**Hand-over after the customer visit: window cleaning robot**

The customer makes small motors, fans and moulded assemblies for other firms' floor-care products. It now wants a complete product to supply to those firms: a corded window cleaning robot that holds itself on the glass by suction, wipes with two turning discs and sprays from one side. It is for people in flats who can't reach the outside of their windows. Volume is 50,000 a year. It sells in the middle of the market: cost matters, but not ahead of staying on the pane. Each reseller wants its own trim colour without changing the rest.

What it must do:
- Fit within 330 x 165 x 85 mm, the 85 mm measured from the glass, to work behind shutters.
- Weigh at most 1.2 kg without water, cord and rope.
- Reach 2.8 kPa of suction.
- Give 2 N m at each disc for short spells, to break loose from dried dirt.
- Stay on the pane for 20 minutes if the mains fail. A short press of the button must not drop it either.
- Carry at least 25 ml of water, refilled by the user.
- Have cloths that come off for washing without tools.
- Obey the 38 kHz infrared remote from either side of the glass.
- Work from 0 to 40 °C with dirty water dripping on it.

What is given:
- The adapter: 24 V, 4 A, with a locking 5.5 x 2.1 mm plug whose collar screws on an M8 x 1 nose.
- The safety rope: 4 mm, rated at 150 kgf. Its anchorage must not let go before the rope does.
- Hanging cord and rope add about 150 g.

They have what any appliance maker has: presses and sheet metal, die casting, plastics and rubber moulding, machining, painting, electronics and final assembly, with suppliers for forgings, sintered parts, textiles, batteries and standard hardware.

**Design reasoning**

## What must grip and what must slip

I aim at 1.11 kg. With up to 32 g of water and 150 g of cord and rope, the pane carries 1.29 kg, or 12.6 N.

The discs must grip and also turn under suction. A pad of 73 mm radius, sealed by a hoop of 56 mm inner radius, feels 2,800 Pa x π x 0.056² = 28 N. Pressure leaking away under the hoop adds about 5 N, so I take 33 N a disc. At a cloth friction of 0.6 and a mean radius of 62 mm, turning it takes 33 x 0.062 x 0.6 = 1.23 N m, plus 0.04 N m for a rubbing seal.

The robot walks by gripping with one disc while the other slips. With the body level and hanging from the upper disc, weight asks 1.14 x 9.81 x 0.076 = 0.85 N m and the cord 0.3 N m more. Wiping therefore sizes the drive, as long as the slipping disc turns the way whose drag helps to lift the body; the other way the two torques would add up.

## How large the discs can be

The width limit would allow pads of 82 mm radius. Drag torque grows with the cube of the radius, so each would need about 1.8 N m all the time. I keep 73 mm, with the axes 148 mm apart. The pads clear each other by 0.8 mm and stand 2 mm outside the housing's lobes, so cloth meets the window frame first.

One fan sits at the waist between the discs. Two fans of 45 mm would need 24,000 x 63/45 = 33,600 rpm for the same tip speed, and a second motor and driver.

## A drive that lies flat

An upright motor with a planetary gearhead is the obvious choice. Above the 27 mm that pad and wheel take, it needs about 25 mm of gearhead, 40 mm of motor and 4 mm of floor and roof: 96 mm against 85. It also turns back when power goes.

So a 27.7 mm brushed motor lies flat in each lobe. A single-start worm drives a 50-tooth wheel, and a 12-tooth pinion drives a 60-tooth gear: 250 to 1. At 7,000 rpm the disc turns at 28 rpm. The motor's 12 mN m gives 0.012 x 250 x 0.45 = 1.35 N m, taking 45% efficiency. The 2 N m peak asks 18 mN m, and the motor bridge limits the current there.

At that peak the last gear sees 2/0.024 = 83 N. On teeth 8 mm wide of module 0.8, with a form factor near 0.4, that is about 32 MPa, which acetal stands for short spells. The pinion is brass and the worm steel. A ball bearing on the worm's far end takes its thrust, so the motor's own bearings don't. The output shaft runs in two sintered bushes, which suit 28 rpm.

## Wheels that tilt and still seal

Each wheel sits on a 14 mm hexagon between two rubber cushions and can tilt about 1 degree, or 1.3 mm at the pad's edge, to lie flat on the glass. A PTFE washer on soft foam seals it to the chassis. The foam is squeezed from 4 to 3 mm and presses with about 9 N.

The cloth is a cap with an elastic hem over a hoop. Six catches, ramped both ways, hold the hoop on the wheel, so a hand pulls it off. Flared notches let it find its seat unseen.

## Air from the cloth to the neck

Air passes through cloth and wheel, through two windows in the chassis into a plenum, up through the impeller and out at the waist. The 63 mm impeller has a tip speed of 79 m/s at 24,000 rpm. Then ρu² is 7.5 kPa, of which 2.8 kPa is 37%, fair for backward-curved blades.

The fan housing opens only to the two sides, away from boards and battery. Slots in the neck and in the waist's floor let the air out, and slots near the ends drain stray water.

## When the mains fail

The fan motor is wound for the battery at 1,900 rpm a volt, so a four-cell pack holds 19,000 rpm until it is empty. Suction is then 2.8 x (19/24)² = 1.75 kPa. The pack lasts 0.88 x 1 Ah / 1.55 A = 34 minutes when new and warm. One of 0.65 Ah would last 22, but under 18 when worn or freezing. The four cells, of 6 x 30 x 50 mm, stand beside the lower drive and leave the supply lead's loop free. A latch keeps fan and battery on through a controller reset. A short press stops discs and spray; only a long one stops the fan.

On mains the peak is 2 A for the fan, 1.54 A for the discs and 0.38 A for charger, spray and logic: 3.92 A.

## Mist without a pump

A pump needs room, hoses and a nozzle. A 16 mm piezo mesh disc in the tank's side wall throws mist with 2 W. A felt wick feeds it, since the robot works upright and water lies at the tank's lower end. The tank wraps round the fan: about 18 cm² by 18 mm, or some 30 ml after its bosses. A silicone frame keeps spills out of the housing.

## The rope pulls on both halves

The rope's eye is in the top shell. With no other tie to the chassis, a fall would pull at the screws. Two tongues beside the eye reach down behind the chassis's end wall, so both halves share the pull. If they carried all of the 150 kgf, the shear at their roots would be 1,470 / (2 x 2.7 x 13.9) = 20 MPa, with bending on top.

## Tools for 50,000

Shell and chassis are moulded in PC-ABS with walls of about 2 mm; slides form the exhaust slots and the socket's hole. Gear cases and fan housing are glass-filled nylon, for stiffness at bearings and motor. Impeller and shroud are glass-filled PBT, welded, then balanced with the motor. Tank and base are ABS, also welded.

The output shaft is cold headed in stainless steel, the worm turned and its end journal ground, the motor plate stamped. Foams, felt and cushions are die-cut; the silicone cap, tank seal and atomizer ring are compression moulded. Grip ring and cover are separate ABS pieces, so resellers change only their pellets.

Motors, battery, bearings, bushes, atomizer, socket and connectors are bought. One size of tapping screw, 2.9 x 9.5, does 35 of the joints.

## Leads, building and service

Every lead is plugged and none crosses a turning joint. Drives, fan and tank are built aside and screwed to the chassis, then battery and main board follow. The top is built separately. Its supply lead and ribbon have loops, so it can lie beside the chassis while they are plugged in. Eight screws from below close it. Wheels, pads and tank cap come last.

## Check against the brief

- **Size:** met, 295 x 147 x 75.5 mm over pads and grip, within 330 x 165 x 85.
- **Mass:** 1.11 kg by estimate, and 1.13 with the rope's plate that follows, at some 25 g; to be weighed. The model still lacks the rope's steel plate.
- **Suction of 2.8 kPa:** to be tested through wet cloths.
- **2 N m at each disc:** to be tested; it rests on the 45% efficiency. Running torque is only 6% above the wiping load, whose friction is a guess, so a higher gear ratio has to be worked out.
- **20 minutes without mains:** 34 by the sum with a new, warm pack. A worn one gives about a fifth less, and so does a freezing one: 0.8 x 0.8 x 34 = 21.8 minutes when it is both, to be tested in that state. Counting only the area inside the hoops, 35 N of suction holds 12.9 N, with the rope's plate, at a friction of 0.37 or more with the body upright, and a little more with it level. Below that it slides and only the rope is left, so this hold must be tried on wet glass; if it slips, the fan's speed on the battery must rise, and the pack grow with it.
- **Short press:** provided for by the latch on the board; to be tested.
- **Water:** met, about 30 ml against 25.
- **Cloths without tools:** no screw holds hoop or cloth; the pull that the six catches ask of a hand is to be measured.
- **Remote from both sides:** one receiver looks out through a dark window, one toward the glass; to be tested on coated panes.
- **0 to 40 °C and drips:** boards are varnished and the charger reads the pack's temperature; to be tested.
- **Adapter:** current not shown, as 3.92 of 4 A leaves 2%, less than the current limits may stray. The charger must pause while the discs peak, which leaves 3.67 A, to be measured. The plug's collar finds only 2.5 mm of thread beyond the socket's nut, and that only if it enters the 10.8 mm counterbore, so its hold is to be tested, and a socket with a longer nose chosen if it fails.
- **Rope:** missed so far. I expect the eye to stay elastic in a fall but to take a slight set at 150 kgf, after which the shell is changed. That leaves nothing in hand if the rope outlasts its rating, so before release a steel plate, rounded where the rope bears, must form the eye and spread the pull over both halves, and be pulled until the rope breaks. How it passes 1,470 N and more into end walls of 2.2 mm, without prising the halves apart, has still to be worked out.
- **Trim colour:** met, by the separate grip ring and cover. **Volume:** the processes suit 50,000 a year, but cavities and cycle times have still to be worked out. **Cost:** not costed; parts and tools must be priced before release.

Three more weak spots stay open. Round pads leave about 30 mm in each corner of the pane; the customer has yet to be asked whether that will do. With the body level and no help from the other disc's drag, the pivot disc needs a friction of 1.15 / (33 x 0.062) = 0.56 for the turning moment and 12.6 / 33 = 0.38 for the weight. Together that is at least √(0.56² + 0.38²) = 0.68, or 0.7 with the rope's plate, above the 0.6 I count on. So without that help the controller, which reads the inertial sensor, must keep the body within 35 degrees of upright, and nearer still once it feels a slip on slick glass. Under weight and turning moment together, a ring of cloth slips about a point near its own rim, so with the plate 35 degrees needs (0.59 x sin 35° + 0.39) x π/4 = 0.57, where 45 would need 0.63. The 0.57 is only 5% below my estimate of 0.6, so the angle must be set from the grip measured on wet panes. And at a lead angle of 4.9 degrees the worm holds its load only while its friction stays above about 0.08, which needs a test with the grease. At that friction the worm is 50% efficient, just what the drive's 45% asks, so holding and torque have no margin together: a shallower lead must come with the higher ratio.

design.py (build123d, millimetres) builds the pieces and their assembly, and ends with product, the parts list, where each made piece names the folder of its shop programs. Its other words: bodies: what moves as one, the first standing still; joins: how the copies of a body hold; joints: a tree, each at 0 in the pose drawn; stops: copies that meet at the end of a range; couples: gears, screws, belts and cables; followers: pushed along until they touch; springs: their two ends; cables: drawn only; order: each copy with the way it comes from, and how far; show: about six seconds of the product at work; stands: false if it is held, hung or bolted down; mounted: what a wall, door or bench holds; bends: pressed aside as the other moves; yearly: how many are made in a year; spec: the ratings, loads, sizes and flows of such a product; drives: what moves each axis; tools: tool points with their payload; tolerances: datums, sizes and fits that matter, by piece. Part 1 of 3:

FILE: design.py
"""Twin-disc window cleaning robot with one side spray.

Pieces are drawn in the robot's own frame: x across the body, y along it toward the lights, z out of the glass.
Pieces of a drive or a disc have their origin on the disc's axis, the pinion and the worm wheel on their own. The assembly stands the robot upright on a pane.
"""
from collections import Counter
from functools import cache
from math import acos, asin, cos, degrees, hypot, pi, radians, sin, sqrt, tan

from build123d import *


# ---------------------------------------------------------------- outside
LOBE_R, LOBE_Y, WAIST = 71, 74, 65  # lobes, their distance from the middle, half the waist
BEVEL_R, FLAT_R = 70, 53.5  # foot and top of each lobe's bevel
BASE_Z, SEAM_Z, DECK_Z, TOP_Z, GRIP_Z = 27, 38, 53, 70, 75.5
NECK_R, GRIP_R, GRIP_RIM, GRIP_NOTCH_R = 47.3, 47.5, 4, 11
DECK_BLEND, NECK_BLEND, GRIP_BLEND = 0.4, 1, 1.2  # the deck's edge, the neck's foot, the ring's edge
BUTTON_Y, BUTTON_D = 52, 16.5
WINDOW_Y, WINDOW_W, WINDOW_H = 78.5, 42.5, 20
LAMP_Y, LAMP_PITCH, LAMP_D = 94.5, 11, 5.5
CAP_Y, CAP_L, CAP_X, CAP_CORNER = 9.5, 35, -49, 5
TAB_X, NOZZLE_Y, TAB_R = -61.5, 2, 6
VENT_Z, VENT_H, VENTS = 64.5, 3, ((-12.25, 7.5), (0, 12), (12.25, 7.5))  # exhaust slots: y, length
RECESS_Y, RECESS_Z, RECESS_W, RECESS_SLOPE = -132, 45.5, 9.4, 11
EYE_Y, EYE_D, EYE_WALL = -138, 6, 2  # for a 4 mm safety rope
PAD_R, PAD_H, CLOTH = 73, 19, 3
LOBES = ((0, LOBE_Y), (0, -LOBE_Y))
LAMPS = [(k * LAMP_PITCH, LAMP_Y) for k in (-1, 0, 1)]

# ---------------------------------------------------------------- housing
WALL, SIDE_WALL, DRAFT, SIDE_DRAFT, CORE_DRAFT, PLAY = 2, 2.2, 1, 2, 0.6, 0.15
FLOOR_Z, CEILING_Z = BASE_Z + WALL, TOP_Z - WALL
LIP, LIP_H = 1, 1.8
BOSS_D, PILOT_D, CLEAR_D, PILOT_DEPTH = 6, 2.3, 3.3, 8.6  # for 2.9 mm tapping screws
SMALL_BOSS_D, SMALL_PILOT_D, SMALL_CLEAR_D = 4.6, 1.7, 2.7  # for 2.2 mm tapping screws
SHELL_SCREWS = [(-36, 125), (36, 125), (-58, 43), (57, 28), (57, -28), (-58, -43), (-36, -125), (36, -125)]
SHELL_BOSS_Z, WELL_D = 42, 6.2
HATCH_R, GRIP_SCREW_R, GRIP_FLANGE, COVER_T, COVER_GAP = 36, 39.2, 1.5, 1.6, 0.4
SHELL_GATE = (0, -40.2)
GRIP_SCREWS = [(GRIP_SCREW_R * cos(radians(a)), GRIP_SCREW_R * sin(radians(a))) for a in (45, 135, 225, 315)]
COLLAR_R, COLLAR_Z, HOOK_T, HOOK_BARB, HOOK_ARC = 34, 67, 1.2, 0.55, 14
JACK_Z, JACK_WALL, JACK_SUNK, JACK_L, JACK_NUT_D = 55.5, 4.6, 3, 11, 10.4  # 5.5 x 2.1 barrel socket, M8 x 1 nose
JACK_Y = RECESS_Y + JACK_WALL + 0.1
ROPE_WAY = EYE_D + 0.8  # the pocket under the eye, which leads the rope out through the end wall
TONGUE_T, TONGUE_PLAY = 2.7, 0.3  # one on each side of that pocket, for a rope of 150 kgf
TONGUE_X = ROPE_WAY / 2 + EYE_WALL + PLAY
TONGUE_OUT_X, TONGUE_Y = TONGUE_X + TONGUE_T, RECESS_Y + JACK_WALL - 0.8
BATTERY_AT, BATTERY = (-41.3, -74.4), (25, 55, 31)  # 1 mm from the lower gear case
RECEIVER_AT, RECEIVER_D = (53, 0), 8
GUIDES = [(43, -14), (43, 12)]
FLOOR_RIBS = ((LOBE_Y, (70, 90, 110, 145, 170, 195)), (-LOBE_Y, (225, 255, 285)))  # lobe, angles
DRAINS = ((LOBE_Y, (100,)), (-LOBE_Y, (245, 295)))  # lobe, angles
SLOT_R, SLOT_L, SLOT_W = 60.5, 9, 2.5
EXHAUST_X, EXHAUST_L, EXHAUST_PITCH, EXHAUST_SLOTS = 30, 14, 5, 10  # in the floor of the waist's dry side

# ---------------------------------------------------------------- boards
PCB = 1.6
MAIN_Z, MAIN_BOX, MAIN_CORNER = 53.4, (-50, 48, 31, 120), 20
MAIN_SCREWS = [(-33.5, 61), (-33.5, 93), (12, 110)]
LIGHT_Z, LIGHT_BOX = 60.9, (-17.5, 45, 17.5, 107)
LIGHT_SCREWS = [(-13.5, 60), (13.5, 60), (0, 103)]
SWITCH_H, SWITCH_TRAVEL, BUTTON_GAP, BUTTON_PAD = 4.3, 0.3, 0.35, 4
MAIN_TOP, LIGHT_TOP = MAIN_Z + PCB, LIGHT_Z + PCB
BUTTON_FOOT = LIGHT_TOP + 0.75 * BUTTON_PAD
# JST side-entry sockets: pitch, width over the pins' row, depth, height, wall.
JST = {"VH": (3.96, 3.9, 15.4, 8.5, 1), "XH": (2.5, 4.9, 11.5, 6.1, 0.8), "PH": (2, 3.9, 7.6, 4.8, 0.6), "SH": (1, 3, 5, 2.9, 0.5)}
PLUG_OUT = 2  # of a plug, past its socket's mouth
# Each socket: family, pins, the foot of its mouth, and the way that it faces in degrees.
SOCKETS = {
    "supply": ("VH", 2, MAIN_BOX[2] + 3.5, 82, MAIN_TOP, 0), "fan": ("XH", 4, 24.2, MAIN_BOX[1], MAIN_TOP, 270),
    "upper motor": ("PH", 2, MAIN_BOX[2], 93, MAIN_TOP, 0), "lower motor": ("PH", 2, MAIN_BOX[2], 103, MAIN_TOP, 0),
    "atomizer": ("PH", 2, -32, MAIN_BOX[1], MAIN_TOP, 270), "rear receiver": ("SH", 3, MAIN_BOX[2], 113, MAIN_TOP, 0),
    "lights": ("SH", 7, -8, MAIN_BOX[3], MAIN_TOP, 90), "battery": ("XH", 3, -44, MAIN_BOX[1], MAIN_TOP, 270),
    "light board": ("SH", 7, LIGHT_BOX[0], 79, LIGHT_TOP, 180)}
# The XGZP6897D hangs under the board, its ports toward a nipple in the floor over the upper disc.
PRESSURE_AT, PRESSURE_BODY, PRESSURE_PORTS, PRESSURE_PORT_D, PRESSURE_PORT_L = (-38, 77), (7, 11, 5.4), ((-0.9, -3.12), (0.67, 3.07)), 3.13, 4.4
NIPPLE_AT, NIPPLE_H, TUBE_D, TUBE_BORE = (PRESSURE_AT[0] - PRESSURE_PORTS[0][0], PRESSURE_AT[1] + PRESSURE_PORTS[0][1]), 7, 5, 2.5
TUBE_Z = FLOOR_Z + 1.5

# ---------------------------------------------------------------- disc drive
SPUR_M, GEAR_TEETH, PINION_TEETH, SHIFT = 0.8, 60, 12, 0.3
WORM_M, WHEEL_TEETH, WORM_D, PRESSURE_ANGLE = 0.6, 50, 7, 20  # normal module
LEAD_ANGLE = degrees(asin(WORM_M / WORM_D))  # of the worm, and the helix angle of its wheel
WORM_AXIAL_M = WORM_M / cos(radians(LEAD_ANGLE))
WORM_LEAD, WORM_TIP_D, WORM_ROOT_D, WORM_GAP = pi * WORM_AXIAL_M, WORM_D + 2 * WORM_M, WORM_D - 2.5 * WORM_M, 0.45
WORM_HUB_D, WORM_HUB_L, WORM_L, WORM_REACH = 5.2, 5, 16, 17.3  # reach: from the motor's plate to the mesh
WORM_MESH, WHEEL_D, WHEEL_BACKLASH = (WORM_HUB_L + WORM_L) / 2, WORM_AXIAL_M * WHEEL_TEETH, 0.05
WORM_NECK_D, WORM_SHOULDER = 5.2, 23
TAIL_BORE, TAIL_D, TAIL_W, TAIL_RELIEF = 4, 9, 4, 7.2  # 684, sealed, on the worm's far end
TAIL_JOURNAL_D = TAIL_BORE + 0.004  # ground to the middle of ISO k5
SPUR_CENTRES, IDLER_ANGLE = SPUR_M * (GEAR_TEETH + PINION_TEETH) / 2, 36
IDLER = (SPUR_CENTRES * cos(radians(IDLER_ANGLE)), SPUR_CENTRES * sin(radians(IDLER_ANGLE)))
MOTOR_X, MOTOR_Z, PLATE_Y = IDLER[0] + (WHEEL_D + WORM_D) / 2, 43.4, IDLER[1] - WORM_REACH
MOTOR_D, MOTOR_L, MOTOR_BOSS_D, MOTOR_BOSS_H, MOTOR_HOLES = 27.7, 37.8, 10, 2.5, 16  # 385 size, two M2.5 holes
MOTOR_SHAFT_D, MOTOR_SHAFT_L, ARMATURE_D, MOTOR_TAGS, MOTOR_THREAD = 2.3, 20, 17, 20, 2.5
PLATE_W, PLATE_UP, PLATE_DOWN, PLATE_T = 27.4, 5.2, 11, 0.91  # up and down from the motor's axis
MOTOR_Y, WORM_Y = PLATE_Y - PLATE_T, IDLER[1] - WORM_MESH
TAIL_Y, WORM_BORE_L = WORM_Y + WORM_SHOULDER, MOTOR_Y + MOTOR_SHAFT_L - WORM_Y
WORM_BORE, WORM_PILOT, SHAFT_POINT, KNURL_D = 2.36, 2.2, 0.6, 2.44  # reamed to just short of the drill's flat floor
CASE_WALL, CASE_Z, GEAR_ROOM_R, WHEEL_ROOM_R = 1.8, MOTOR_Z + PLATE_UP, 26, 16.4
LID_Z = CASE_Z + CASE_WALL
WORM_ROOM, WORM_ROOM_Y, PILLAR_R = 11.4, TAIL_Y - 2, 29.7
PILLARS, WORM_PILLAR = [(PILLAR_R * cos(radians(a)), PILLAR_R * sin(radians(a))) for a in (135, 215, 310)], (MOTOR_X + 9, TAIL_Y + 2.4)
LID_SCREWS, PEG_D, PEG_H = PILLARS + [WORM_PILLAR], 3.6, 3  # a peg of the chassis, under the worm's pillar, clocks the drive
# ISO 2795 sintered bushes: bore, outside, length; the lower one has a flange.
LOWER_BUSH, BUSH_FLANGE_D, BUSH_FLANGE_T, UPPER_BUSH, BUSH_TIGHT, BUSH_PLAY = (10, 13, 8), 16, 1.5, (6, 10, 4), 0.09, 0.06
SPIGOT_D, SPIGOT_Z, UPPER_BUSH_Z = 18, 24.8, 43.6
LOWER_BUSH_Z = SPIGOT_Z - BUSH_FLANGE_T
PINION_Z, WHEEL_W, GEAR_Z, GEAR_W, PIN_D, PIN_L, PIN_SEAT_TIGHT = 31.9, 6, 31.9, 8, 3, 20, 0.04
WHEEL_Z, GEAR_WEB = MOTOR_Z - WHEEL_W / 2, 2.6
PINION_TOP, PINION_BORE, PINION_BACKLASH, PINION_TURN = WHEEL_Z + WHEEL_W - 1, PIN_D + 0.03, 0.06, IDLER_ANGLE + 180 / PINION_TEETH
# The shaft, from the wheel's end: stub, hexagon head, lower journal, hexagon for the gear, upper journal.
SHAFT_Z, STUB_D, HEAD_Z, SHAFT_HEX, GEAR_HEX, SHAFT_TOP, WHEEL_THREAD = 10.8, 7, 16.4, 14, 8.4, 47.8, 8.2  # M4
HEAD_TOP, GEAR_SEAT_Z, GEAR_HUB_Z = LOWER_BUSH_Z - 0.1, LOWER_BUSH_Z + LOWER_BUSH[2] + 0.3, 41.6
LOWER_JOURNAL_D, UPPER_JOURNAL_D = LOWER_BUSH[0] - BUSH_PLAY, UPPER_BUSH[0] - BUSH_PLAY
CLIP_Z, CLIP_D, CLIP_W = GEAR_HUB_Z + 0.1, 5, 0.75  # DIN 6799 groove

# ---------------------------------------------------------------- disc
HUB_D, HUB_TOP, HUB_PLAY, CUSHION, CUSHION_D, CUSHION_SQUEEZE = 20.5, 22.4, 0.1, 2, 13, 0.2
HUB_Z = SHAFT_Z + CUSHION - CUSHION_SQUEEZE
SOCKET_Z = HEAD_Z - CUSHION + CUSHION_SQUEEZE
WEB_Z, LAND_Z, LAND_R, SEAL_R, SEAL_W, SEAL_FILM, SEAL_FOAM = 20.2, 23.5, 52.8, 45.3, 3, 0.5, 4
SEAL_KEYS, SEAL_KEY_W, SEAL_RIB_Z = 3, 8, BASE_Z - SEAL_FOAM - SEAL_FILM - 1  # the rib stands 1 mm beyond the unloaded washer
FLANGE_Z, FLANGE_R, SKIRT_R, SKIRT_Z, LUG_R, LUG_Z, RING_SEAL = 14, 58.5, 54.2, 10, 56, 20, 3
SPOKES, AIR_HOLE_R, AIR_HOLE_D = 6, 28, 21
RING_R, RING_IN_R, RING_WALL, RING_LEAD, RING_CORNER = PAD_R - CLOTH, LUG_R + 0.25, 1.6, 0.9, 3
CATCHES, CATCH_ARC, CATCH_T, CATCH_BARB, CATCH_Z = 6, 6, 1.1, 0.8, LUG_Z - 0.25
CATCH_TIP, CATCH_POINT, NOTCH_FLARE = 4, 1, 2  # height and width of a catch's point; lead-in on each side of its notch
STUDS, STUD_R, STUD_H, HEM_R, PLEATS, PLEAT_H = 24, 62, 0.8, 61, 72, 0.6

# ---------------------------------------------------------------- fan
PLENUM_W, PLENUM_L, PLENUM_CORNER, PLENUM_Z, GASKET, GASKET_W = 40, 89, 8, 36, 2, 3
PLENUM_RELIEF = 22  # one corner is rounder: it clears the lower drive, and keys the lid
DECK_LID_Z, FAN_WALL = 37.4, 1.8
FAN_Z = DECK_LID_Z + FAN_WALL
FAN_SCREWS = [(x, y) for x in (-24.5, 24.5) for y in (-33, 33)]
DRUM_R, SHOULDER_Z, DOME_R, DOME_Z, INLET_D = 36, 53.5, 24.5, 67, 32
OUTLET_W, CHEEK_T, CHEEK_Z = 34, 1.4, 66
IMPELLER_R, EYE_R, BLADES, BLADE_T, BLADE_SWEEP = 31.5, 18.2, 9, 1.2, 55
SHROUD_Z, BLADE_Z, BLADE_H, IMPELLER_T, BLADE_SUNK = 42.5, 44, 5, 1.5, 0.4
FAN_SHAFT_D, FAN_THREAD, FAN_SHAFT_Z, FAN_NUT_Z, DRIVER_R = 5, 4, 39.5, 45.5, 19  # a plain seat, then M4
IMPELLER_BORE, BALANCE_W, BALANCE_H = FAN_SHAFT_D - 0.03, 1.5, 0.6
FAN_HOLES = [(-9.5, 0), (9.5, 0), (0, -8), (0, 8)]  # 16 x 19 motor pattern, M3

# ---------------------------------------------------------------- spray
TANK_X, TANK_IN_X, TANK_L, TANK_WALL, TANK_TOP = -61.6, -28.5, 72, 1.5, 50.1
TANK_Z = FLOOR_Z + TANK_WALL
TANK_SCREWS = [(-52, -19), (-47, 27)]
NOZZLE_Z, SEAT_D, SEAT_DEPTH, SEAT_PANEL, PORT_D = 40.3, 17.6, 3.2, 4.4, 11
ATOMIZER_D, ATOMIZER_T, CAP_T = 16, 0.8, DECK_Z - TANK_TOP
FILL_X, FILL_Y, FILL_W, FILL_L = -53.6, 16, 6.6, 16
BREATHER_AT, BREATHER_D, MEMBRANE_D, MEMBRANE_T, CAP_BEAD = (-53, 0), 1.5, 6, 0.3, 0.55
SILL_Z, CAP_GAP, TANK_SEAL_W, TANK_SEAL_SQUEEZE, ATOMIZER_WIRE_Z = NOZZLE_Z - 7, 0.4, 2.2, 0.25, NOZZLE_Z - 4
WELD_RIDGE = 0.35  # height of the ridges that melt in the tank's and the impeller's welds
WICK, WICK_W, WICK_NOSE, WICK_PRESS, WICK_PEGS = 3, 9.2, 5, 0.4, [(-52, -28), (-52, -10)]


# ================================================================ features
def half_section(*points):
    """A profile in the xz plane, to revolve about z."""
    with BuildSketch(Plane.XZ) as sketch:
        Polygon(*points, align=None)
    return sketch.sketch


def drafted(sketch, root, tip, angle=DRAFT, mode=Mode.ADD):
    """Extrudes a sketch from the height root to the height tip, narrowing by the draft."""
    body = extrude(sketch, abs(tip - root), dir=(0, 0, 1), taper=angle, mode=Mode.PRIVATE)
    add((body if tip > root else body.mirror(Plane.XY)).moved(Pos(0, 0, root)), mode=mode)


def posts(places, d, root, tip, angle=DRAFT, mode=Mode.ADD):
    """Round bosses or pockets, d across at the tip and wider by the draft at the root."""
    height = abs(tip - root)
    radii = (d / 2 + height * tan(radians(angle)), d / 2)
    with Locations(*[(x, y, (root + tip) / 2) for x, y in places]):
        Cone(*(radii if tip > root else radii[::-1]), height, mode=mode)


def holes(places, d, z0, z1):
    """Straight holes between two heights."""
    with Locations(*[(x, y, (z0 + z1) / 2) for x, y in places]):
        Cylinder(d / 2, abs(z1 - z0), mode=Mode.SUBTRACT)


def pilots(places, mouth, end, d=PILOT_D):
    """Cored holes for tapping screws, a little over d at the mouth and drafted from there."""
    posts(places, d + 0.1 - 2 * lean(abs(end - mouth), CORE_DRAFT), mouth, end, CORE_DRAFT, Mode.SUBTRACT)


def patch(x0, y0, x1, y1, corner=0):
    """A rectangle between two corners."""
    with BuildSketch() as sketch:
        with Locations(((x0 + x1) / 2, (y0 + y1) / 2)):
            RectangleRounded(x1 - x0, y1 - y0, corner) if corner else Rectangle(x1 - x0, y1 - y0)
    return sketch.sketch


def hexagon(flats):
    with BuildSketch() as sketch:
        RegularPolygon(flats / 2, 6, major_radius=False)
    return sketch.sketch


def polar(r, angle):
    return r * cos(radians(angle)), r * sin(radians(angle))


def in_lobes(places):
    """The same places in the upper and the lower lobe."""
    return [(x, y + lobe_y) for _, lobe_y in LOBES for x, y in places]


def lean(height, angle=SIDE_DRAFT):
    return height * tan(radians(angle))


def outline(inset=0):
    """The figure of eight: two lobes and two hollow arcs tangent to them."""
    lobe, waist = LOBE_R - inset, WAIST - inset
    hollow = (waist**2 + LOBE_Y**2 - lobe**2) / (2 * (lobe - waist))
    share = lobe / (lobe + hollow)
    x, y = (waist + hollow) * share, LOBE_Y * (1 - share)
    with BuildSketch() as sketch:
        with BuildLine():
            for s in (1, -1):
                ThreePointArc((s * x, s * y), (0, s * (LOBE_Y + lobe)), (-s * x, s * y))
                ThreePointArc((-s * x, s * y), (-s * waist, 0), (-s * x, -s * y))
        make_face()
    return sketch.sketch


def gear_outline(module, teeth, shift=0, backlash=0.1, turn=0):
    """Involute teeth with round roots; one tooth points along the angle turn."""
    pitch_r, alpha = module * teeth / 2, radians(PRESSURE_ANGLE)
    base_r, tip_r, root_r = pitch_r * cos(alpha), pitch_r + module * (1 + shift), pitch_r - module * (1.25 - shift)
    foot_r = root_r + 0.2 * module

    def half_angle(r):
        roll = acos(base_r / max(r, base_r))
        return degrees((pi / 2 + 2 * shift * tan(alpha)) / teeth - backlash / (2 * pitch_r) + tan(alpha) - alpha - tan(roll) + roll)

    flank, step = (foot_r, (foot_r + tip_r) / 2, tip_r), 360 / teeth
    edges = []
    for middle in (turn + k * step for k in range(teeth)):
        edges += [Edge.make_three_point_arc(*[polar(r, middle - half_angle(r)) for r in flank]),
                  Edge.make_line(polar(tip_r, middle - half_angle(tip_r)), polar(tip_r, middle + half_angle(tip_r))),
                  Edge.make_three_point_arc(*[polar(r, middle + half_angle(r)) for r in flank[::-1]]),
                  Edge.make_three_point_arc(polar(foot_r, middle + half_angle(foot_r)), polar(root_r, middle + step / 2), polar(foot_r, middle + step - half_angle(foot_r)))]
    return Face(Wire(edges))


# ================================================================ top shell and its trim
def recess(wall=0, back=0):
    """The notch for plug and rope at the lower end; with a wall, the pod that closes it inside."""
    with BuildPart() as notch:
        for z in (RECESS_Z - wall, TOP_Z):
            half = RECESS_W / 2 + wall + lean(z - RECESS_Z, RECESS_SLOPE)
            add(Pos(0, 0, z) * patch(-half, -LOBE_Y - LOBE_R - 2, half, RECESS_Y + back + lean(z - JACK_Z, DRAFT)))
        loft(ruled=True)
    return notch.part


@cache
def shell_room():
    """The hollow of the top shell, before bosses and ribs."""
    slope = (BEVEL_R - FLAT_R) / (TOP_Z - DECK_Z)
    bevel_r = BEVEL_R - WALL * sqrt(1 + slope**2)
    foot_r = LOBE_R - SIDE_WALL - lean(DECK_Z - SEAM_Z) - 0.2
    knee_z = DECK_Z + (bevel_r - foot_r) / slope
    with BuildPart() as room:
        drafted(outline(SIDE_WALL), SEAM_Z, DECK_Z - WALL, SIDE_DRAFT)
        drafted(outline(SIDE_WALL - LIP - PLAY), SEAM_Z, SEAM_Z + LIP_H + 0.3, SIDE_DRAFT)
        lobe = revolve(half_section((0, DECK_Z - WALL), (foot_r + 0.05, DECK_Z - WALL), (foot_r, knee_z),
                                    (bevel_r - slope * (CEILING_Z - DECK_Z), CEILING_Z), (0, CEILING_Z)), mode=Mode.PRIVATE)
        with Locations(*LOBES):
            add(lobe)
        posts([(0, 0)], 2 * (NECK_R - SIDE_WALL - lean(CEILING_Z - DECK_Z)), DECK_Z - WALL, CEILING_Z, SIDE_DRAFT)
    return room.part


def vent_fingers(side):
    """The exhaust slots of one side, drawn out along x."""
    with BuildPart() as fingers:
        for y, length in VENTS:
            with BuildSketch(Plane.YZ.offset(side * (NECK_R - 7))):
                with Locations((y, VENT_Z)):
                    RectangleRounded(length, VENT_H, 0.6)
            extrude(amount=side * 10)
    return fingers.part


def jack_bore():
    """The socket's hole and the counterbore that sinks its nut, drawn out along y."""
    r = JACK_NUT_D / 2 + 0.2
    with BuildPart() as bore:
        with BuildSketch(Plane.XY.offset(JACK_Z)):
            Polygon((0, RECESS_Y - 1), (r, RECESS_Y - 1), (r, RECESS_Y + JACK_SUNK), (4.1, RECESS_Y + JACK_SUNK),
                    (4.1, RECESS_Y + JACK_WALL + 1), (0, RECESS_Y + JACK_WALL + 1), align=None)
        revolve(axis=Axis((0, 0, JACK_Z), (0, 1, 0)))
    return bore.part


def spray_bay(grow=0):
    """The plan of the cut-out for the tank's cap and the nozzle."""
    gap = CAP_GAP + grow
    return patch(-WAIST - 10, CAP_Y - CAP_L / 2 - gap, CAP_X + gap, CAP_Y + CAP_L / 2 + gap, CAP_CORNER + gap)


def eye_plan(width):
    """Round about the rope's eye, and drawn out through the end wall."""
    return patch(-width / 2, -LOBE_Y - LOBE_R - width, width / 2, EYE_Y + width / 2, width / 2 - 0.5)


def eye_yoke():
    """The plan, at the seam, of the yoke round the rope's eye, which ties the tongues to the recess's walls."""
    with BuildSketch() as sketch:
        add(patch(-TONGUE_OUT_X, -LOBE_Y - LOBE_R - 1, TONGUE_OUT_X, TONGUE_Y))
        add(patch(-TONGUE_X, EYE_Y + EYE_D / 2 + EYE_WALL + 0.2, TONGUE_X, 0, 1.5), mode=Mode.SUBTRACT)
    return sketch.sketch


def tongue(side):
    """The plan of a tongue. It reaches down behind the chassis's end wall, which takes the rope's pull close to its floor."""
    x0, x1 = sorted((side * TONGUE_X, side * TONGUE_OUT_X))
    return patch(x0, -LOBE_Y - LOBE_R, x1, TONGUE_Y) & outline(SIDE_WALL + TONGUE_PLAY)


@cache
def make_top_shell():
    with BuildPart() as room:
        add(shell_room())
        add(recess(WALL, JACK_WALL), mode=Mode.SUBTRACT)
        drafted(eye_yoke(), SEAM_Z, JACK_Z + 1, -DRAFT, Mode.SUBTRACT)
        posts(SHELL_SCREWS, BOSS_D, TOP_Z, SHELL_BOSS_Z, mode=Mode.SUBTRACT)
        posts(GRIP_SCREWS, BOSS_D, TOP_Z, TOP_Z - PILOT_DEPTH, mode=Mode.SUBTRACT)
        posts(LIGHT_SCREWS, SMALL_BOSS_D, TOP_Z, LIGHT_TOP, mode=Mode.SUBTRACT)
        for dy in (-14, 14):  # ribs that press on the battery's pad
            x, y = BATTERY_AT
            drafted(patch(x - 7, y + dy - 0.7, x + 7, y + dy + 0.7), CEILING_Z, FLOOR_Z + BATTERY[2] + 2, mode=Mode.SUBTRACT)
    with BuildPart() as shell:
        drafted(outline(), SEAM_Z, DECK_Z, SIDE_DRAFT)
        fillet(shell.edges().group_by(Axis.Z)[-1], DECK_BLEND)
        with Locations(*[(x, y, (DECK_Z + TOP_Z) / 2) for x, y in LOBES]):
            Cone(BEVEL_R, FLAT_R, TOP_Z - DECK_Z)
        posts([(0, 0)], 2 * (NECK_R - lean(TOP_Z - DECK_Z)), DECK_Z, TOP_Z, SIDE_DRAFT)
        fillet(shell.edges().filter_by(lambda e: e.center().Z < TOP_Z - 1 and hypot(e.center().X, e.center().Y) < NECK_R + 0.1), NECK_BLEND)
        add(recess(), mode=Mode.SUBTRACT)
        add(room.part, mode=Mode.SUBTRACT)
        for side in (-1, 1):
            drafted(tongue(side), SEAM_Z, FLOOR_Z + TONGUE_PLAY, SIDE_DRAFT)
        drafted(spray_bay(), DECK_Z, SEAM_Z, mode=Mode.SUBTRACT)
        with BuildSketch(Plane.XY.offset(CEILING_Z)):
            Circle(HATCH_R)
            with Locations((0, BUTTON_Y)):
                Circle(BUTTON_D / 2 + 0.25)
            with Locations((0, WINDOW_Y)):
                SlotOverall(WINDOW_W + 0.2, WINDOW_H + 0.2)
            with Locations(*LAMPS):
                Circle(LAMP_D / 2)
        extrude(amount=WALL, mode=Mode.SUBTRACT)
        add([vent_fingers(-1), vent_fingers(1), jack_bore()], mode=Mode.SUBTRACT)
        posts([(0, EYE_Y)], EYE_D - 0.15, RECESS_Z, SEAM_Z, CORE_DRAFT, Mode.SUBTRACT)
        for mouth, end in ((RECESS_Z, RECESS_Z - 0.5), (SEAM_Z, SEAM_Z + 0.6)):  # no sharp edge for the rope
            posts([(0, EYE_Y)], EYE_D - 0.2, mouth, end, 45, Mode.SUBTRACT)
        for x, y in SHELL_SCREWS:  # each is cored to just under the skin
            pilots([(x, y)], SHELL_BOSS_Z, DECK_Z - 1.4 if abs(y) < 30 else DECK_Z + (1 if abs(y) < LOBE_Y else 4.8))
        pilots(GRIP_SCREWS, TOP_Z, TOP_Z - PILOT_DEPTH)
        pilots(LIGHT_SCREWS, LIGHT_TOP, CEILING_Z + 0.5, SMALL_PILOT_D)
    return shell.part


def grip_outline(inset=0):
    """A circle with a notch for the button."""
    with BuildSketch() as sketch:
        Circle(GRIP_R - inset)
        with Locations((0, BUTTON_Y + 0.5)):
            Circle(GRIP_NOTCH_R + inset, mode=Mode.SUBTRACT)
        fillet(sketch.vertices().filter_by(lambda v: v.Y > GRIP_R / 2), max(1.5 - inset / 4, 0.6))
    return sketch.sketch


@cache
def make_grip_ring():
    seat_z, flange_z = GRIP_Z - COVER_T, TOP_Z + GRIP_FLANGE
    with BuildPart() as ring:
        drafted(grip_outline(), TOP_Z, GRIP_Z)
        fillet(ring.edges().group_by(Axis.Z)[-1], GRIP_BLEND)
        drafted(grip_outline(GRIP_RIM), GRIP_Z, seat_z, mode=Mode.SUBTRACT)
        drafted(grip_outline(GRIP_RIM + 1), seat_z, flange_z, mode=Mode.SUBTRACT)
        extrude(Pos(0, 0, TOP_Z) * (grip_outline(1.6) - grip_outline(3.2)), 2.9, mode=Mode.SUBTRACT)
        posts([(0, 0)], 2 * (HATCH_R - 0.2), TOP_Z, COLLAR_Z)
        holes([(0, 0)], 2 * COLLAR_R, COLLAR_Z, flange_z)
        holes(GRIP_SCREWS, CLEAR_D, TOP_Z, flange_z)
        holes([SHELL_GATE], 5.5, TOP_Z, flange_z)  # clears the mark of the shell's sprue
    return ring.part


def cover_hook():
    """One snap hook of the cover, which catches under the ring's collar."""
    r, root = COLLAR_R - PLAY, GRIP_Z - COVER_T
    return half_section((r - HOOK_T - 0.15, root), (r, root), (r, COLLAR_Z), (r + HOOK_BARB, COLLAR_Z), (r + HOOK_BARB, COLLAR_Z - 0.5),
                        (r - 0.3, COLLAR_Z - 2.2), (r - HOOK_T, COLLAR_Z - 2.2))


@cache
def make_grip_cover():
    with BuildPart() as cover:
        extrude(Pos(0, 0, GRIP_Z - COVER_T) * grip_outline(GRIP_RIM + COVER_GAP), COVER_T)
        hook = revolve(Rot(Z=-HOOK_ARC / 2) * cover_hook(), revolution_arc=HOOK_ARC, mode=Mode.PRIVATE)
        with PolarLocations(0, 4):
            add(hook)
    return cover.part


@cache
def make_button():
    """Its skirt stands on a foam pad, which holds the stem clear of the switch."""
    r, stem_z = BUTTON_D / 2, LIGHT_TOP + SWITCH_H + BUTTON_GAP
    with BuildPart() as button:
        revolve(half_section((0, TOP_Z + 0.3), (r - 0.3, TOP_Z + 0.3), (r, TOP_Z), (r, CEILING_Z), (r + 1.5, CEILING_Z), (r + 1.5, CEILING_Z - 1.2),
                             (r - 0.1, CEILING_Z - 1.2), (r - 0.15, BUTTON_FOOT), (r - 1.35, BUTTON_FOOT), (r - 1.5, TOP_Z - 1.3), (1.5, TOP_Z - 1.3), (1.4, stem_z), (0, stem_z)))
    return button.part


@cache
def make_button_pad():
    return flat_ring(BUTTON_D + 2.5, BUTTON_D - 5.5, BUTTON_PAD)


@cache
def make_window():
    with BuildPart() as window:
        with BuildSketch(Plane.XY.offset(CEILING_Z)):
            SlotOverall(WINDOW_W, WINDOW_H)
        extrude(amount=WALL)
        with BuildSketch(Plane.XY.offset(CEILING_Z)):
            SlotOverall(WINDOW_W + 4, WINDOW_H + 4)
        extrude(amount=-1.2)
        with BuildSketch(Plane.XY.offset(CEILING_Z - 1.2)):
            SlotOverall(WINDOW_W - 3, WINDOW_H - 3)
        extrude(amount=1.6, mode=Mode.SUBTRACT)
    return window.part


@cache
def make_light_lens():
    r = LAMP_D / 2 - 0.05
    with BuildPart() as lens:
        with BuildSketch(Plane.XZ):
            with BuildLine():
                Polyline((0, TOP_Z + 0.9), (0, CEILING_Z + 0.3), (1.4, CEILING_Z + 0.3), (1.5, CEILING_Z - 1.2), (r + 0.8, CEILING_Z - 1.2),
                         (r + 0.8, CEILING_Z), (r, CEILING_Z), (r, TOP_Z))
                RadiusArc((r, TOP_Z), (0, TOP_Z + 0.9), -(r**2 + 0.9**2) / 1.8)
            make_face()
        revolve()
    return lens.part


# ================================================================ chassis
def plenum_outline(grow=0):
    with BuildSketch() as sketch:
        Rectangle(PLENUM_W + 2 * grow, PLENUM_L + 2 * grow)
        corners = sketch.vertices().sort_by_distance((PLENUM_W, -PLENUM_L, 0))
        fillet(corners[0], PLENUM_RELIEF + grow)
        fillet([v for v in sketch.vertices() if min(v.distance_to(c) for c in corners[1:]) < 0.01], PLENUM_CORNER + grow)
    return sketch.sketch


def wall_notches():
    """The chassis wall is cut down in front of the nozzle, and under the rope's eye."""
    with BuildPart() as notches:
        half = CAP_L / 2 + CAP_GAP
        drafted(patch(-WAIST - 4, CAP_Y - half, -WAIST + 5, CAP_Y + half), SEAM_Z + LIP_H, SILL_Z, 3, Mode.ADD)
        drafted(eye_plan(ROPE_WAY), SEAM_Z, FLOOR_Z, 3, Mode.ADD)
    return notches.part


@cache
def chassis_room():
    with BuildPart() as room:
        drafted(outline(SIDE_WALL - lean(LIP_H)), SEAM_Z + LIP_H, FLOOR_Z, SIDE_DRAFT)
    return room.part


@cache
def make_chassis():
    with BuildPart() as seal_rib:
        revolve(half_section((SEAL_R - 1.8, BASE_Z), (SEAL_R - 1.65, SEAL_RIB_Z), (SEAL_R - 0.9, SEAL_RIB_Z), (SEAL_R - 0.3, SEAL_RIB_Z + 0.8), (SEAL_R - 0.2, BASE_Z)))
        for k in range(SEAL_KEYS):  # notches for the washer's keys, which open toward the rib's end
            notch = Rot(Z=360 / SEAL_KEYS * k) * patch(SEAL_R - 5, -SEAL_KEY_W / 2 - 0.8, SEAL_R + 3, SEAL_KEY_W / 2 + 0.8)
            drafted(notch, SEAL_RIB_Z, BASE_Z - 2.2, 8, Mode.SUBTRACT)
    with BuildPart() as rib:
        with BuildSketch(Plane.YZ.offset(42)):
            Polygon((-0.7, FLOOR_Z), (0.7, FLOOR_Z), (0.6, FLOOR_Z + 4), (-0.6, FLOOR_Z + 4), align=None)
        extrude(amount=LOBE_R - SIDE_WALL + 0.5 - 42)
        chamfer(rib.edges().group_by(Axis.X)[0].sort_by(Axis.Z)[-1], 3)
    with BuildPart() as chassis:
        drafted(outline(), SEAM_Z, BASE_Z, SIDE_DRAFT)
        chamfer(chassis.edges().group_by(Axis.Z)[0], 1.2)
        drafted(outline(SIDE_WALL - LIP), SEAM_Z, SEAM_Z + LIP_H, SIDE_DRAFT)
        add(chassis_room(), mode=Mode.SUBTRACT)
        with Locations((0, -LOBE_Y - LOBE_R, SEAM_Z)):  # no lip at the rope eye
            Box(2 * (TONGUE_OUT_X + 0.6), 16, 5, align=(Align.CENTER, Align.CENTER, Align.MIN), mode=Mode.SUBTRACT)
        drafted(eye_plan(ROPE_WAY + 2 * EYE_WALL) & outline(1), FLOOR_Z, SEAM_Z)
        add(wall_notches(), mode=Mode.SUBTRACT)
        with Locations(*LOBES):
            add(seal_rib.part)
        posts([(0, 0)], 3.6, BASE_Z, SEAL_RIB_Z)  # stub of the sprue

        # plenum, with a window into the room over each wheel
        drafted(plenum_outline(lean(PLENUM_Z - FLOOR_Z, DRAFT)), FLOOR_Z, PLENUM_Z)
        drafted(plenum_outline(-WALL), PLENUM_Z, FLOOR_Z, mode=Mode.SUBTRACT)
        with BuildSketch(Plane.XY.offset(BASE_Z)):
            with Locations(*LOBES):
                Circle(SEAL_R - 3)
            add(plenum_outline(-WALL - 0.8), mode=Mode.INTERSECT)
        extrude(amount=WALL, mode=Mode.SUBTRACT)
        posts(FAN_SCREWS, BOSS_D, FLOOR_Z, DECK_LID_Z)
        pilots(FAN_SCREWS, DECK_LID_Z, FLOOR_Z)

        # the pressure tube's nipple, over the upper wheel
        posts([NIPPLE_AT], PRESSURE_PORT_D - 0.1, FLOOR_Z, FLOOR_Z + NIPPLE_H - 1.5, CORE_DRAFT)
        posts([NIPPLE_AT], TUBE_BORE - 0.3, FLOOR_Z + NIPPLE_H - 1.5, FLOOR_Z + NIPPLE_H, 15)
        holes([NIPPLE_AT], 1.1, BASE_Z, FLOOR_Z + NIPPLE_H)

        # the exhaust leaves at the waist, away from boards and battery; slots at both ends drain the housing
        with BuildSketch(Plane.XY.offset(BASE_Z)):
            with Locations((EXHAUST_X, 0)):
                with GridLocations(0, EXHAUST_PITCH, 1, EXHAUST_SLOTS):
                    SlotOverall(EXHAUST_L, SLOT_W)
            with Locations(*[Pos(0, y) * Rot(Z=angle) * Pos(SLOT_R, 0) for y, angles in DRAINS for angle in angles]):
                SlotOverall(SLOT_L, SLOT_W)
        extrude(amount=WALL, mode=Mode.SUBTRACT)

        # stiffening ribs, motor saddles, the battery's pocket and the cable guides
        with Locations(*[Pos(0, y) * Rot(Z=angle) for y, angles in FLOOR_RIBS for angle in angles]):
            add(rib.part)
        for x, y in in_lobes([(MOTOR_X, MOTOR_Y - MOTOR_L + 5)]):
            drafted(patch(x - 9, y - 0.8, x + 9, y + 0.8), FLOOR_Z, FLOOR_Z + 6)
            with Locations(Pos(x, y, MOTOR_Z) * Rot(X=90)):
                Cylinder(MOTOR_D / 2 + 0.15, 4, mode=Mode.SUBTRACT)
        (x, y), (w, l, _) = BATTERY_AT, BATTERY
        drafted(patch(x - w / 2 - 1.9, y - l / 2 - 1.9, x + w / 2 + 1.9, y + l / 2 + 1.9, 2.5), FLOOR_Z, FLOOR_Z + 7)
        drafted(patch(x - w / 2 - 0.5, y - l / 2 - 0.5, x + w / 2 + 0.5, y + l / 2 + 0.5, 1), FLOOR_Z + 7, FLOOR_Z, mode=Mode.SUBTRACT)
        drafted(patch(x + w / 2 - 1, y - 21.6, x + w / 2 + 3, y + 10.4), FLOOR_Z + 7, FLOOR_Z, mode=Mode.SUBTRACT)  # the gear case stands in this gap
        for x, y in GUIDES:
            for dx in (-4.6, 4.6):
                drafted(patch(x + dx - 0.8, y - 2.5, x + dx + 0.8, y + 2.5), FLOOR_Z, FLOOR_Z + 8)

        # ribs that lead the tank to its place
        for s in (-1, 1):
            for x, y, turn in ((TANK_SCREWS[0][0] + 6, s * (TANK_L / 2 + 0.95), 0), (TANK_IN_X + 0.95, s * (TANK_L / 2 - 10), 90)):
                drafted(Pos(x, y) * Rot(Z=turn) * patch(-2.5, -0.8, 2.5, 0.8), FLOOR_Z, FLOOR_Z + 2.5, 10)

        # seats of the drives, each with a step for its O-ring and a peg
        posts(in_lobes([WORM_PILLAR]), PEG_D - 0.1, FLOOR_Z, FLOOR_Z + PEG_H - 0.6)
        posts(in_lobes([WORM_PILLAR]), PEG_D - 1.1, FLOOR_Z + PEG_H - 0.6, FLOOR_Z + PEG_H, 39)
        posts(LOBES, SPIGOT_D + 7, BASE_Z, BASE_Z - 1)
        holes(LOBES, SPIGOT_D + 0.3, BASE_Z - 1, FLOOR_Z)
        holes(LOBES, SPIGOT_D + 4, FLOOR_Z - 1.15, FLOOR_Z)
        holes(in_lobes(PILLARS) + TANK_SCREWS, CLEAR_D, BASE_Z, FLOOR_Z)

        # wells for the shell's screws, hollow posts for the main board, and the rear receiver's collar
        posts(SHELL_SCREWS, WELL_D + 2.8, FLOOR_Z, SHELL_BOSS_Z)
        posts(SHELL_SCREWS, WELL_D, BASE_Z, SHELL_BOSS_Z - WALL, mode=Mode.SUBTRACT)
        holes(SHELL_SCREWS, CLEAR_D, SHELL_BOSS_Z - WALL, SHELL_BOSS_Z)
        posts(MAIN_SCREWS, BOSS_D, FLOOR_Z, MAIN_Z)
        posts(MAIN_SCREWS, 3.4, BASE_Z, MAIN_Z - PILOT_DEPTH - 1.5, mode=Mode.SUBTRACT)
        pilots(MAIN_SCREWS, MAIN_Z, MAIN_Z - PILOT_DEPTH)
        posts([RECEIVER_AT], RECEIVER_D + 2.6, FLOOR_Z, FLOOR_Z + 3)
        holes([RECEIVER_AT], RECEIVER_D + 0.1, BASE_Z, FLOOR_Z + 3)
    return chassis.part


# ================================================================ disc drive
def gear_room(grow=0):
    """The plan of the room round gear, worm wheel and worm."""
    with BuildSketch() as sketch:
        Circle(GEAR_ROOM_R + grow)
        with Locations(IDLER):
            Circle(WHEEL_ROOM_R + grow)
        add(patch(MOTOR_X - WORM_ROOM - grow, PLATE_Y - grow, MOTOR_X + WORM_ROOM + grow, WORM_ROOM_Y + grow, 0.6 + grow))
    return sketch.sketch


def case_outline():
    with BuildSketch() as sketch:
        add(gear_room(CASE_WALL))
        add(patch(GEAR_ROOM_R - 4, MOTOR_Y - 2.5, MOTOR_X + PLATE_W / 2 + 2, PLATE_Y + 2, 1.5))
        for x, y in PILLARS:
            SlotCenterPoint((0.9 * x, 0.9 * y), (x, y), BOSS_D + 0.8)
        add(patch(MOTOR_X - TAIL_D / 2 - 2.4, IDLER[1], MOTOR_X + WORM_ROOM + CASE_WALL, TAIL_Y + TAIL_W + 2.4, 2))
    return sketch.sketch


def cradle(d, y0, y1, foot=0):
    """A notch on the motor's axis that something round drops into; with a foot, it is open below by that width."""
    r = d / 2
    with BuildPart() as notch:
        with BuildSketch(Plane.XZ.offset(-y1)):
            with Locations((MOTOR_X, MOTOR_Z)):
                Circle(r)
                if foot:
                    Polygon((-foot / 2 - 0.8, 0), (-foot / 2, -r - 1), (foot / 2, -r - 1), (foot / 2 + 0.8, 0), align=None)
                Polygon((-r, 0), (r, 0), (r + 0.3, PLATE_UP), (-r - 0.3, PLATE_UP), align=None)
        extrude(amount=y1 - y0)
    return notch.part


def motor_cradle(depth):
    return cradle(MOTOR_D + 0.4, MOTOR_Y - depth, MOTOR_Y + 0.1, MOTOR_D / 2)


@cache
def make_gear_case():
    floor, seat, plate_z = FLOOR_Z + CASE_WALL, LOWER_BUSH[1] - BUSH_TIGHT, MOTOR_Z - PLATE_DOWN
    with BuildPart() as case:
        drafted(case_outline(), CASE_Z, FLOOR_Z)
        drafted(gear_room(), CASE_Z, floor, mode=Mode.SUBTRACT)
        posts([(0, 0)], SPIGOT_D - 0.1, FLOOR_Z, SPIGOT_Z + 0.6, 0.7)
        posts([(0, 0)], SPIGOT_D - 1.1, SPIGOT_Z + 0.6, SPIGOT_Z, 39)
        holes([(0, 0)], seat, SPIGOT_Z, floor)
        posts([(0, 0)], seat, SPIGOT_Z, SPIGOT_Z + 0.4, 45, Mode.SUBTRACT)
        posts([IDLER], 6.4, floor, PINION_Z - 0.2)
        # the pin crushes the flats of a hexagonal hole, and so can't split its boss; the lid holds its other end
        extrude(Pos(*IDLER, FLOOR_Z) * hexagon(PIN_D - PIN_SEAT_TIGHT), PINION_Z - FLOOR_Z, mode=Mode.SUBTRACT)
        # the slot for the motor's plate, and the cradle behind it
        drafted(patch(MOTOR_X - PLATE_W / 2 - 0.25, MOTOR_Y - 0.25, MOTOR_X + PLATE_W / 2 + 0.25, PLATE_Y + 0.25), CASE_Z, plate_z, CORE_DRAFT, Mode.SUBTRACT)
        drafted(patch(MOTOR_X - WORM_ROOM, PLATE_Y - 0.5, MOTOR_X + WORM_ROOM, PLATE_Y + 2), CASE_Z, plate_z, mode=Mode.SUBTRACT)
        add(motor_cradle(3), mode=Mode.SUBTRACT)
        # the pocket that takes the worm's thrust both ways, cored from below
        add(cradle(TAIL_D + 0.1, TAIL_Y - 0.08, TAIL_Y + TAIL_W + 0.08), mode=Mode.SUBTRACT)
        add(cradle(TAIL_RELIEF, WORM_ROOM_Y - 1, TAIL_Y + TAIL_W + 0.7), mode=Mode.SUBTRACT)
        drafted(patch(MOTOR_X - 4.6, WORM_ROOM_Y + 1.7, MOTOR_X + 5.4, TAIL_Y + TAIL_W + 0.4, 1), FLOOR_Z, MOTOR_Z - TAIL_D / 2 - CASE_WALL, mode=Mode.SUBTRACT)
        pilots(LID_SCREWS, CASE_Z, CASE_Z - PILOT_DEPTH)
        pilots(PILLARS, FLOOR_Z, FLOOR_Z + PILOT_DEPTH)
        pilots([WORM_PILLAR], FLOOR_Z, FLOOR_Z + PILOT_DEPTH, PEG_D + 0.25)
    return case.part


@cache
def make_gear_lid():
    seat = UPPER_BUSH[1] - BUSH_TIGHT
    with BuildPart() as lid:
        with BuildSketch(Plane.XY.offset(CASE_Z)):
            add(case_outline())
            add(patch(MOTOR_X - MOTOR_D / 2, MOTOR_Y - 5, MOTOR_X + MOTOR_D / 2, MOTOR_Y + 0.2), mode=Mode.SUBTRACT)
        extrude(amount=CASE_WALL)
        posts([(0, 0)], 2 * (GEAR_ROOM_R - 0.1), CASE_Z, CASE_Z - 1.5)  # spigot
        posts([(0, 0)], 2 * (GEAR_ROOM_R - 1.4), CASE_Z - 1.5, CASE_Z, mode=Mode.SUBTRACT)
        posts([(0, 0)], seat + 2 * CASE_WALL, CASE_Z, UPPER_BUSH_Z)
        holes([(0, 0)], seat, UPPER_BUSH_Z, UPPER_BUSH_Z + UPPER_BUSH[2])
        holes([(0, 0)], UPPER_BUSH[0] + 1.5, UPPER_BUSH_Z, CASE_Z)
        posts([(0, 0)], seat, UPPER_BUSH_Z, UPPER_BUSH_Z + 0.4, 45, Mode.SUBTRACT)
        posts([IDLER], 6.4, CASE_Z, WHEEL_Z + WHEEL_W + 0.3)
        posts([IDLER], 6.4, LID_Z, LID_Z + 0.8, 30)
        holes([IDLER], PIN_D + 0.06, WHEEL_Z + WHEEL_W, FLOOR_Z + PIN_L + 0.5)
        posts([IDLER], PIN_D + 0.06, WHEEL_Z + WHEEL_W + 0.3, WHEEL_Z + WHEEL_W + 0.7, 45, Mode.SUBTRACT)
        posts([(MOTOR_X, TAIL_Y + TAIL_W / 2)], TAIL_W - 0.6, CASE_Z, MOTOR_Z + TAIL_D / 2 + 0.05)  # keeps the worm's bearing down
        posts([(16, -10)], 2.4, LID_Z, MAIN_Z)  # props the main board under its sockets
        holes(LID_SCREWS, CLEAR_D, CASE_Z, LID_Z)
    return lid.part


@cache
def make_output_gear():
    rim_r, hub_r = SPUR_M * (GEAR_TEETH / 2 - 1.25 - SHIFT) - 2.3, GEAR_HEX / 2 + 3
    top, middle, bore = GEAR_Z + GEAR_W, GEAR_Z + GEAR_W / 2, GEAR_HEX - 0.09
    with BuildPart() as gear:
        extrude(Pos(0, 0, GEAR_Z) * gear_outline(SPUR_M, GEAR_TEETH, -SHIFT, 0.12, IDLER_ANGLE), GEAR_W)
        for face, floor in ((GEAR_Z, middle - GEAR_WEB / 2), (top, middle + GEAR_WEB / 2)):
            revolve(half_section((hub_r, face), (rim_r, face), (rim_r - 0.3, floor), (hub_r + 0.3, floor)), mode=Mode.SUBTRACT)
        posts([(0, 0)], 2 * hub_r - 0.1, top, GEAR_HUB_Z)
        posts([(0, 0)], 2 * hub_r - 0.1, GEAR_Z, GEAR_SEAT_Z)
        extrude(Pos(0, 0, GEAR_SEAT_Z) * hexagon(bore), GEAR_HUB_Z - GEAR_SEAT_Z, mode=Mode.SUBTRACT)
        drafted(hexagon(bore + 0.5), GEAR_SEAT_Z, GEAR_SEAT_Z + 0.6, 25, Mode.SUBTRACT)
    return gear.part


@cache
def make_pinion():
    with BuildPart() as pinion:
        extrude(Pos(0, 0, PINION_Z) * gear_outline(SPUR_M, PINION_TEETH, SHIFT, PINION_BACKLASH), PINION_TOP - PINION_Z)
        holes([(0, 0)], PINION_BORE, PINION_Z, PINION_TOP)
    return pinion.part


def worm_wheel_hollows():
    """The spline with its lead-in, the groove that keeps the walls even, and the pin's hole."""
    top = WHEEL_Z + WHEEL_W
    with BuildPart() as hollows:
        spline = gear_outline(0.995 * SPUR_M, PINION_TEETH, SHIFT, PINION_BACKLASH + 0.02, PINION_TURN)  # 0.06 tight over the tips
        extrude(Pos(0, 0, WHEEL_Z) * spline, PINION_TOP - WHEEL_Z)
        posts([(0, 0)], SPUR_M * (PINION_TEETH - 2.5), WHEEL_Z, WHEEL_Z + 0.8, 70)
        revolve(half_section((8, WHEEL_Z), (12.2, WHEEL_Z), (12.1, top - 2.2), (8.1, top - 2.2)))
        posts([(0, 0)], PIN_D + 0.4, PINION_TOP, top, 0.5)
    return hollows.part


@cache
def make_worm_wheel():
    """Right-hand helical teeth that lean by the worm's lead angle. It is pressed on the pinion, whose teeth are its spline."""
    twist = degrees(WHEEL_W * tan(radians(LEAD_ANGLE)) / (WHEEL_D / 2))
    teeth = Pos(0, 0, WHEEL_Z) * gear_outline(WORM_AXIAL_M, WHEEL_TEETH, 0, WHEEL_BACKLASH, -twist / 2)
    with BuildPart() as wheel:
        add(Solid.extrude_linear_with_rotation(teeth, (0, 0, WHEEL_Z), (0, 0, WHEEL_W), twist))
        add(worm_wheel_hollows(), mode=Mode.SUBTRACT)
    return wheel.part

@cache
def make_worm():
    """Single start, right hand; the hub's end is at z = 0. It is pressed on until the motor's shaft meets the floor of its bore."""
    tip_r, root_r, tail_r, end = WORM_TIP_D / 2, WORM_ROOT_D / 2, TAIL_JOURNAL_D / 2, WORM_SHOULDER + TAIL_W
    mouth = WORM_GAP / 2 + lean(tip_r + 0.1 - root_r, PRESSURE_ANGLE)
    groove = half_section((root_r, -WORM_GAP / 2), (tip_r + 0.1, -mouth), (tip_r + 0.1, mouth), (root_r, WORM_GAP / 2))
    turn = Solid.sweep(groove.face(), Edge.make_helix(WORM_LEAD, WORM_LEAD, root_r), is_frenet=True)
    with BuildPart() as worm:
        revolve(half_section((0, 0), (WORM_HUB_D / 2, 0), (WORM_HUB_D / 2, WORM_HUB_L), (tip_r - 0.8, WORM_HUB_L), (tip_r, WORM_HUB_L + 0.8),
                             (tip_r, WORM_L - 0.8), (tip_r - 0.8, WORM_L), (WORM_NECK_D / 2, WORM_L), (WORM_NECK_D / 2, WORM_SHOULDER),
                             (tail_r, WORM_SHOULDER), (tail_r, end - 0.3), (tail_r - 0.3, end), (0, end)))
        for k in range(-4, 4):
            add(turn.moved(Pos(0, 0, WORM_MESH + (k - 0.5) * WORM_LEAD)), mode=Mode.SUBTRACT)
        holes([(0, 0)], WORM_PILOT, 0, WORM_BORE_L)
        holes([(0, 0)], WORM_BORE, 0, WORM_BORE_L - SHAFT_POINT)
        posts([(0, 0)], WORM_BORE, 0, 0.3, 45, Mode.SUBTRACT)
    return worm.part


@cache
def make_output_shaft():
    """The head drives the wheel and bears on the lower bush's flange; the gear is pressed down to the journal's shoulder."""
    stub, low, high, corner = STUB_D / 2, LOWER_JOURNAL_D / 2, UPPER_JOURNAL_D / 2, SHAFT_HEX / sqrt(3)
    with BuildPart() as shaft:
        revolve(half_section((0, SHAFT_Z), (stub - 0.4, SHAFT_Z), (stub, SHAFT_Z + 0.4), (stub, HEAD_Z), (corner - 1, HEAD_Z), (corner + 0.2, HEAD_Z + 0.7),
                             (corner + 0.2, HEAD_TOP), (low, HEAD_TOP), (low, GEAR_HUB_Z - 0.8), (low - 0.8, GEAR_HUB_Z), (high, GEAR_HUB_Z), (high, CLIP_Z), (CLIP_D / 2, CLIP_Z),
                             (CLIP_D / 2, CLIP_Z + CLIP_W), (high, CLIP_Z + CLIP_W), (high, SHAFT_TOP - 0.5), (high - 0.5, SHAFT_TOP), (0, SHAFT_TOP)))
        for flats, z0, z1 in ((SHAFT_HEX, HEAD_Z, HEAD_TOP), (GEAR_HEX, GEAR_SEAT_Z, GEAR_HUB_Z)):
            with BuildSketch(Plane.XY.offset(z0)):
                Circle(SHAFT_HEX)
                add(hexagon(flats), mode=Mode.SUBTRACT)
            extrude(amount=z1 - z0, mode=Mode.SUBTRACT)
        holes([(0, 0)], 4, SHAFT_Z, SHAFT_Z + WHEEL_THREAD)
        holes([(0, 0)], 3.3, SHAFT_Z, SHAFT_Z + WHEEL_THREAD + 1.2)
    return shaft.part


@cache
def make_motor_plate():
    """The motor's boss lies in a slot that opens toward the lid, which is -y here."""
    with BuildPart() as plate:
        with BuildSketch():
            add(patch(-PLATE_W / 2, -PLATE_UP, PLATE_W / 2, PLATE_DOWN, 0.8))
            SlotCenterPoint((0, -PLATE_UP), (0, 0), MOTOR_BOSS_D + 0.1, mode=Mode.SUBTRACT)
            with GridLocations(MOTOR_HOLES, 0, 2, 1):
                Circle(SMALL_CLEAR_D / 2, mode=Mode.SUBTRACT)
        extrude(amount=PLATE_T)
    return plate.part


# ================================================================ cleaning disc
def sector(arc, *points):
    """A profile revolved through an arc that is centred on x."""
    return revolve(Rot(Z=-arc / 2) * half_section(*points), revolution_arc=arc, mode=Mode.PRIVATE)


def catch_notch():
    """The notch for one catch, on +x; its mouth flares to both sides and inward, to find a catch that comes in blind."""
    half, top = LUG_R * radians(CATCH_ARC) / 2, FLANGE_Z + WALL
    with BuildPart() as notch:
        for z, flare, inward in ((FLANGE_Z, NOTCH_FLARE, 1.2), (top - 0.6, 0.05, 0.05), (top, 0, 0)):
            add(Pos(0, 0, z) * patch(LUG_R - inward, -half - flare, FLANGE_R + 1 + inward / 4, half + flare))
        loft(ruled=True)
    return notch.part


@cache
def make_cleaning_wheel():
    flange_top, floor = FLANGE_Z + WALL, WEB_Z - WALL
    with BuildPart() as wheel:
        revolve(half_section((0, HUB_Z), (HUB_D / 2 - 0.2, HUB_Z), (HUB_D / 2, floor), (SEAL_R + 2, floor), (SEAL_R + 2.7, LAND_Z - WALL),
                             (LAND_R - WALL, LAND_Z - WALL), (SKIRT_R - 1.8, FLANGE_Z), (SKIRT_R - 1.7, SKIRT_Z), (SKIRT_R - 0.6, SKIRT_Z),
                             (SKIRT_R, FLANGE_Z - RING_SEAL), (SKIRT_R, FLANGE_Z), (FLANGE_R, FLANGE_Z), (FLANGE_R, flange_top),
                             (SKIRT_R - 0.1, flange_top), (LAND_R, LAND_Z), (SEAL_R + 0.8, LAND_Z), (SEAL_R + 0.1, WEB_Z),
                             (HUB_D / 2, WEB_Z), (HUB_D / 2 - 0.1, HUB_TOP), (0, HUB_TOP)))
        for k in range(SPOKES):
            drafted(Rot(Z=360 / SPOKES * k) * patch(HUB_D / 2 - 1, -0.8, SEAL_R + 1.5, 0.8), floor + 0.3, FLANGE_Z + 0.5)
        with BuildSketch(Plane.XY.offset(floor)):
            with PolarLocations(AIR_HOLE_R, SPOKES, 180 / SPOKES):
                Circle(AIR_HOLE_D / 2)
        extrude(amount=WALL, mode=Mode.SUBTRACT)
        # the socket for the shaft's head, with play for the wheel to tilt, and a lead-in
        mouth = SHAFT_HEX + 2 * (HUB_PLAY + lean(HUB_TOP - HEAD_Z, CORE_DRAFT))
        drafted(hexagon(mouth), HUB_TOP, SOCKET_Z, CORE_DRAFT, Mode.SUBTRACT)
        drafted(hexagon(mouth + 1), HUB_TOP, HUB_TOP - 1, 30, Mode.SUBTRACT)
        holes([(0, 0)], STUB_D + 0.8, HUB_Z, SOCKET_Z)
        # notches in the flange drive the ring by its catches, which hook over the lugs above them
        notch = catch_notch()
        with PolarLocations(0, CATCHES):
            add(notch, mode=Mode.SUBTRACT)
        for k in range(CATCHES):
            drafted(Rot(Z=360 / CATCHES * k) * patch(LAND_R, -1.2, LUG_R - 0.02, 1.2), flange_top, LUG_Z, CORE_DRAFT)
    return wheel.part


@cache
def make_ring_seal():
    """The ring's inner wall squeezes it by a third against the wheel's skirt."""
    return flat_ring(2 * (SKIRT_R + RING_SEAL), 2 * SKIRT_R, RING_SEAL)


def catch_sector(*points):
    """A profile across the width of one catch, whose sides lean so that the mould shuts on them."""
    half = RING_IN_R * radians(CATCH_ARC) / 2
    with BuildPart() as body:
        add(sector(2 * CATCH_ARC, *points))
        drafted(patch(RING_IN_R - 8, -half, RING_IN_R + 4, half), FLANGE_Z - RING_LEAD, CATCH_Z + CATCH_TIP + 1, 3.5, Mode.INTERSECT)
    return body.part
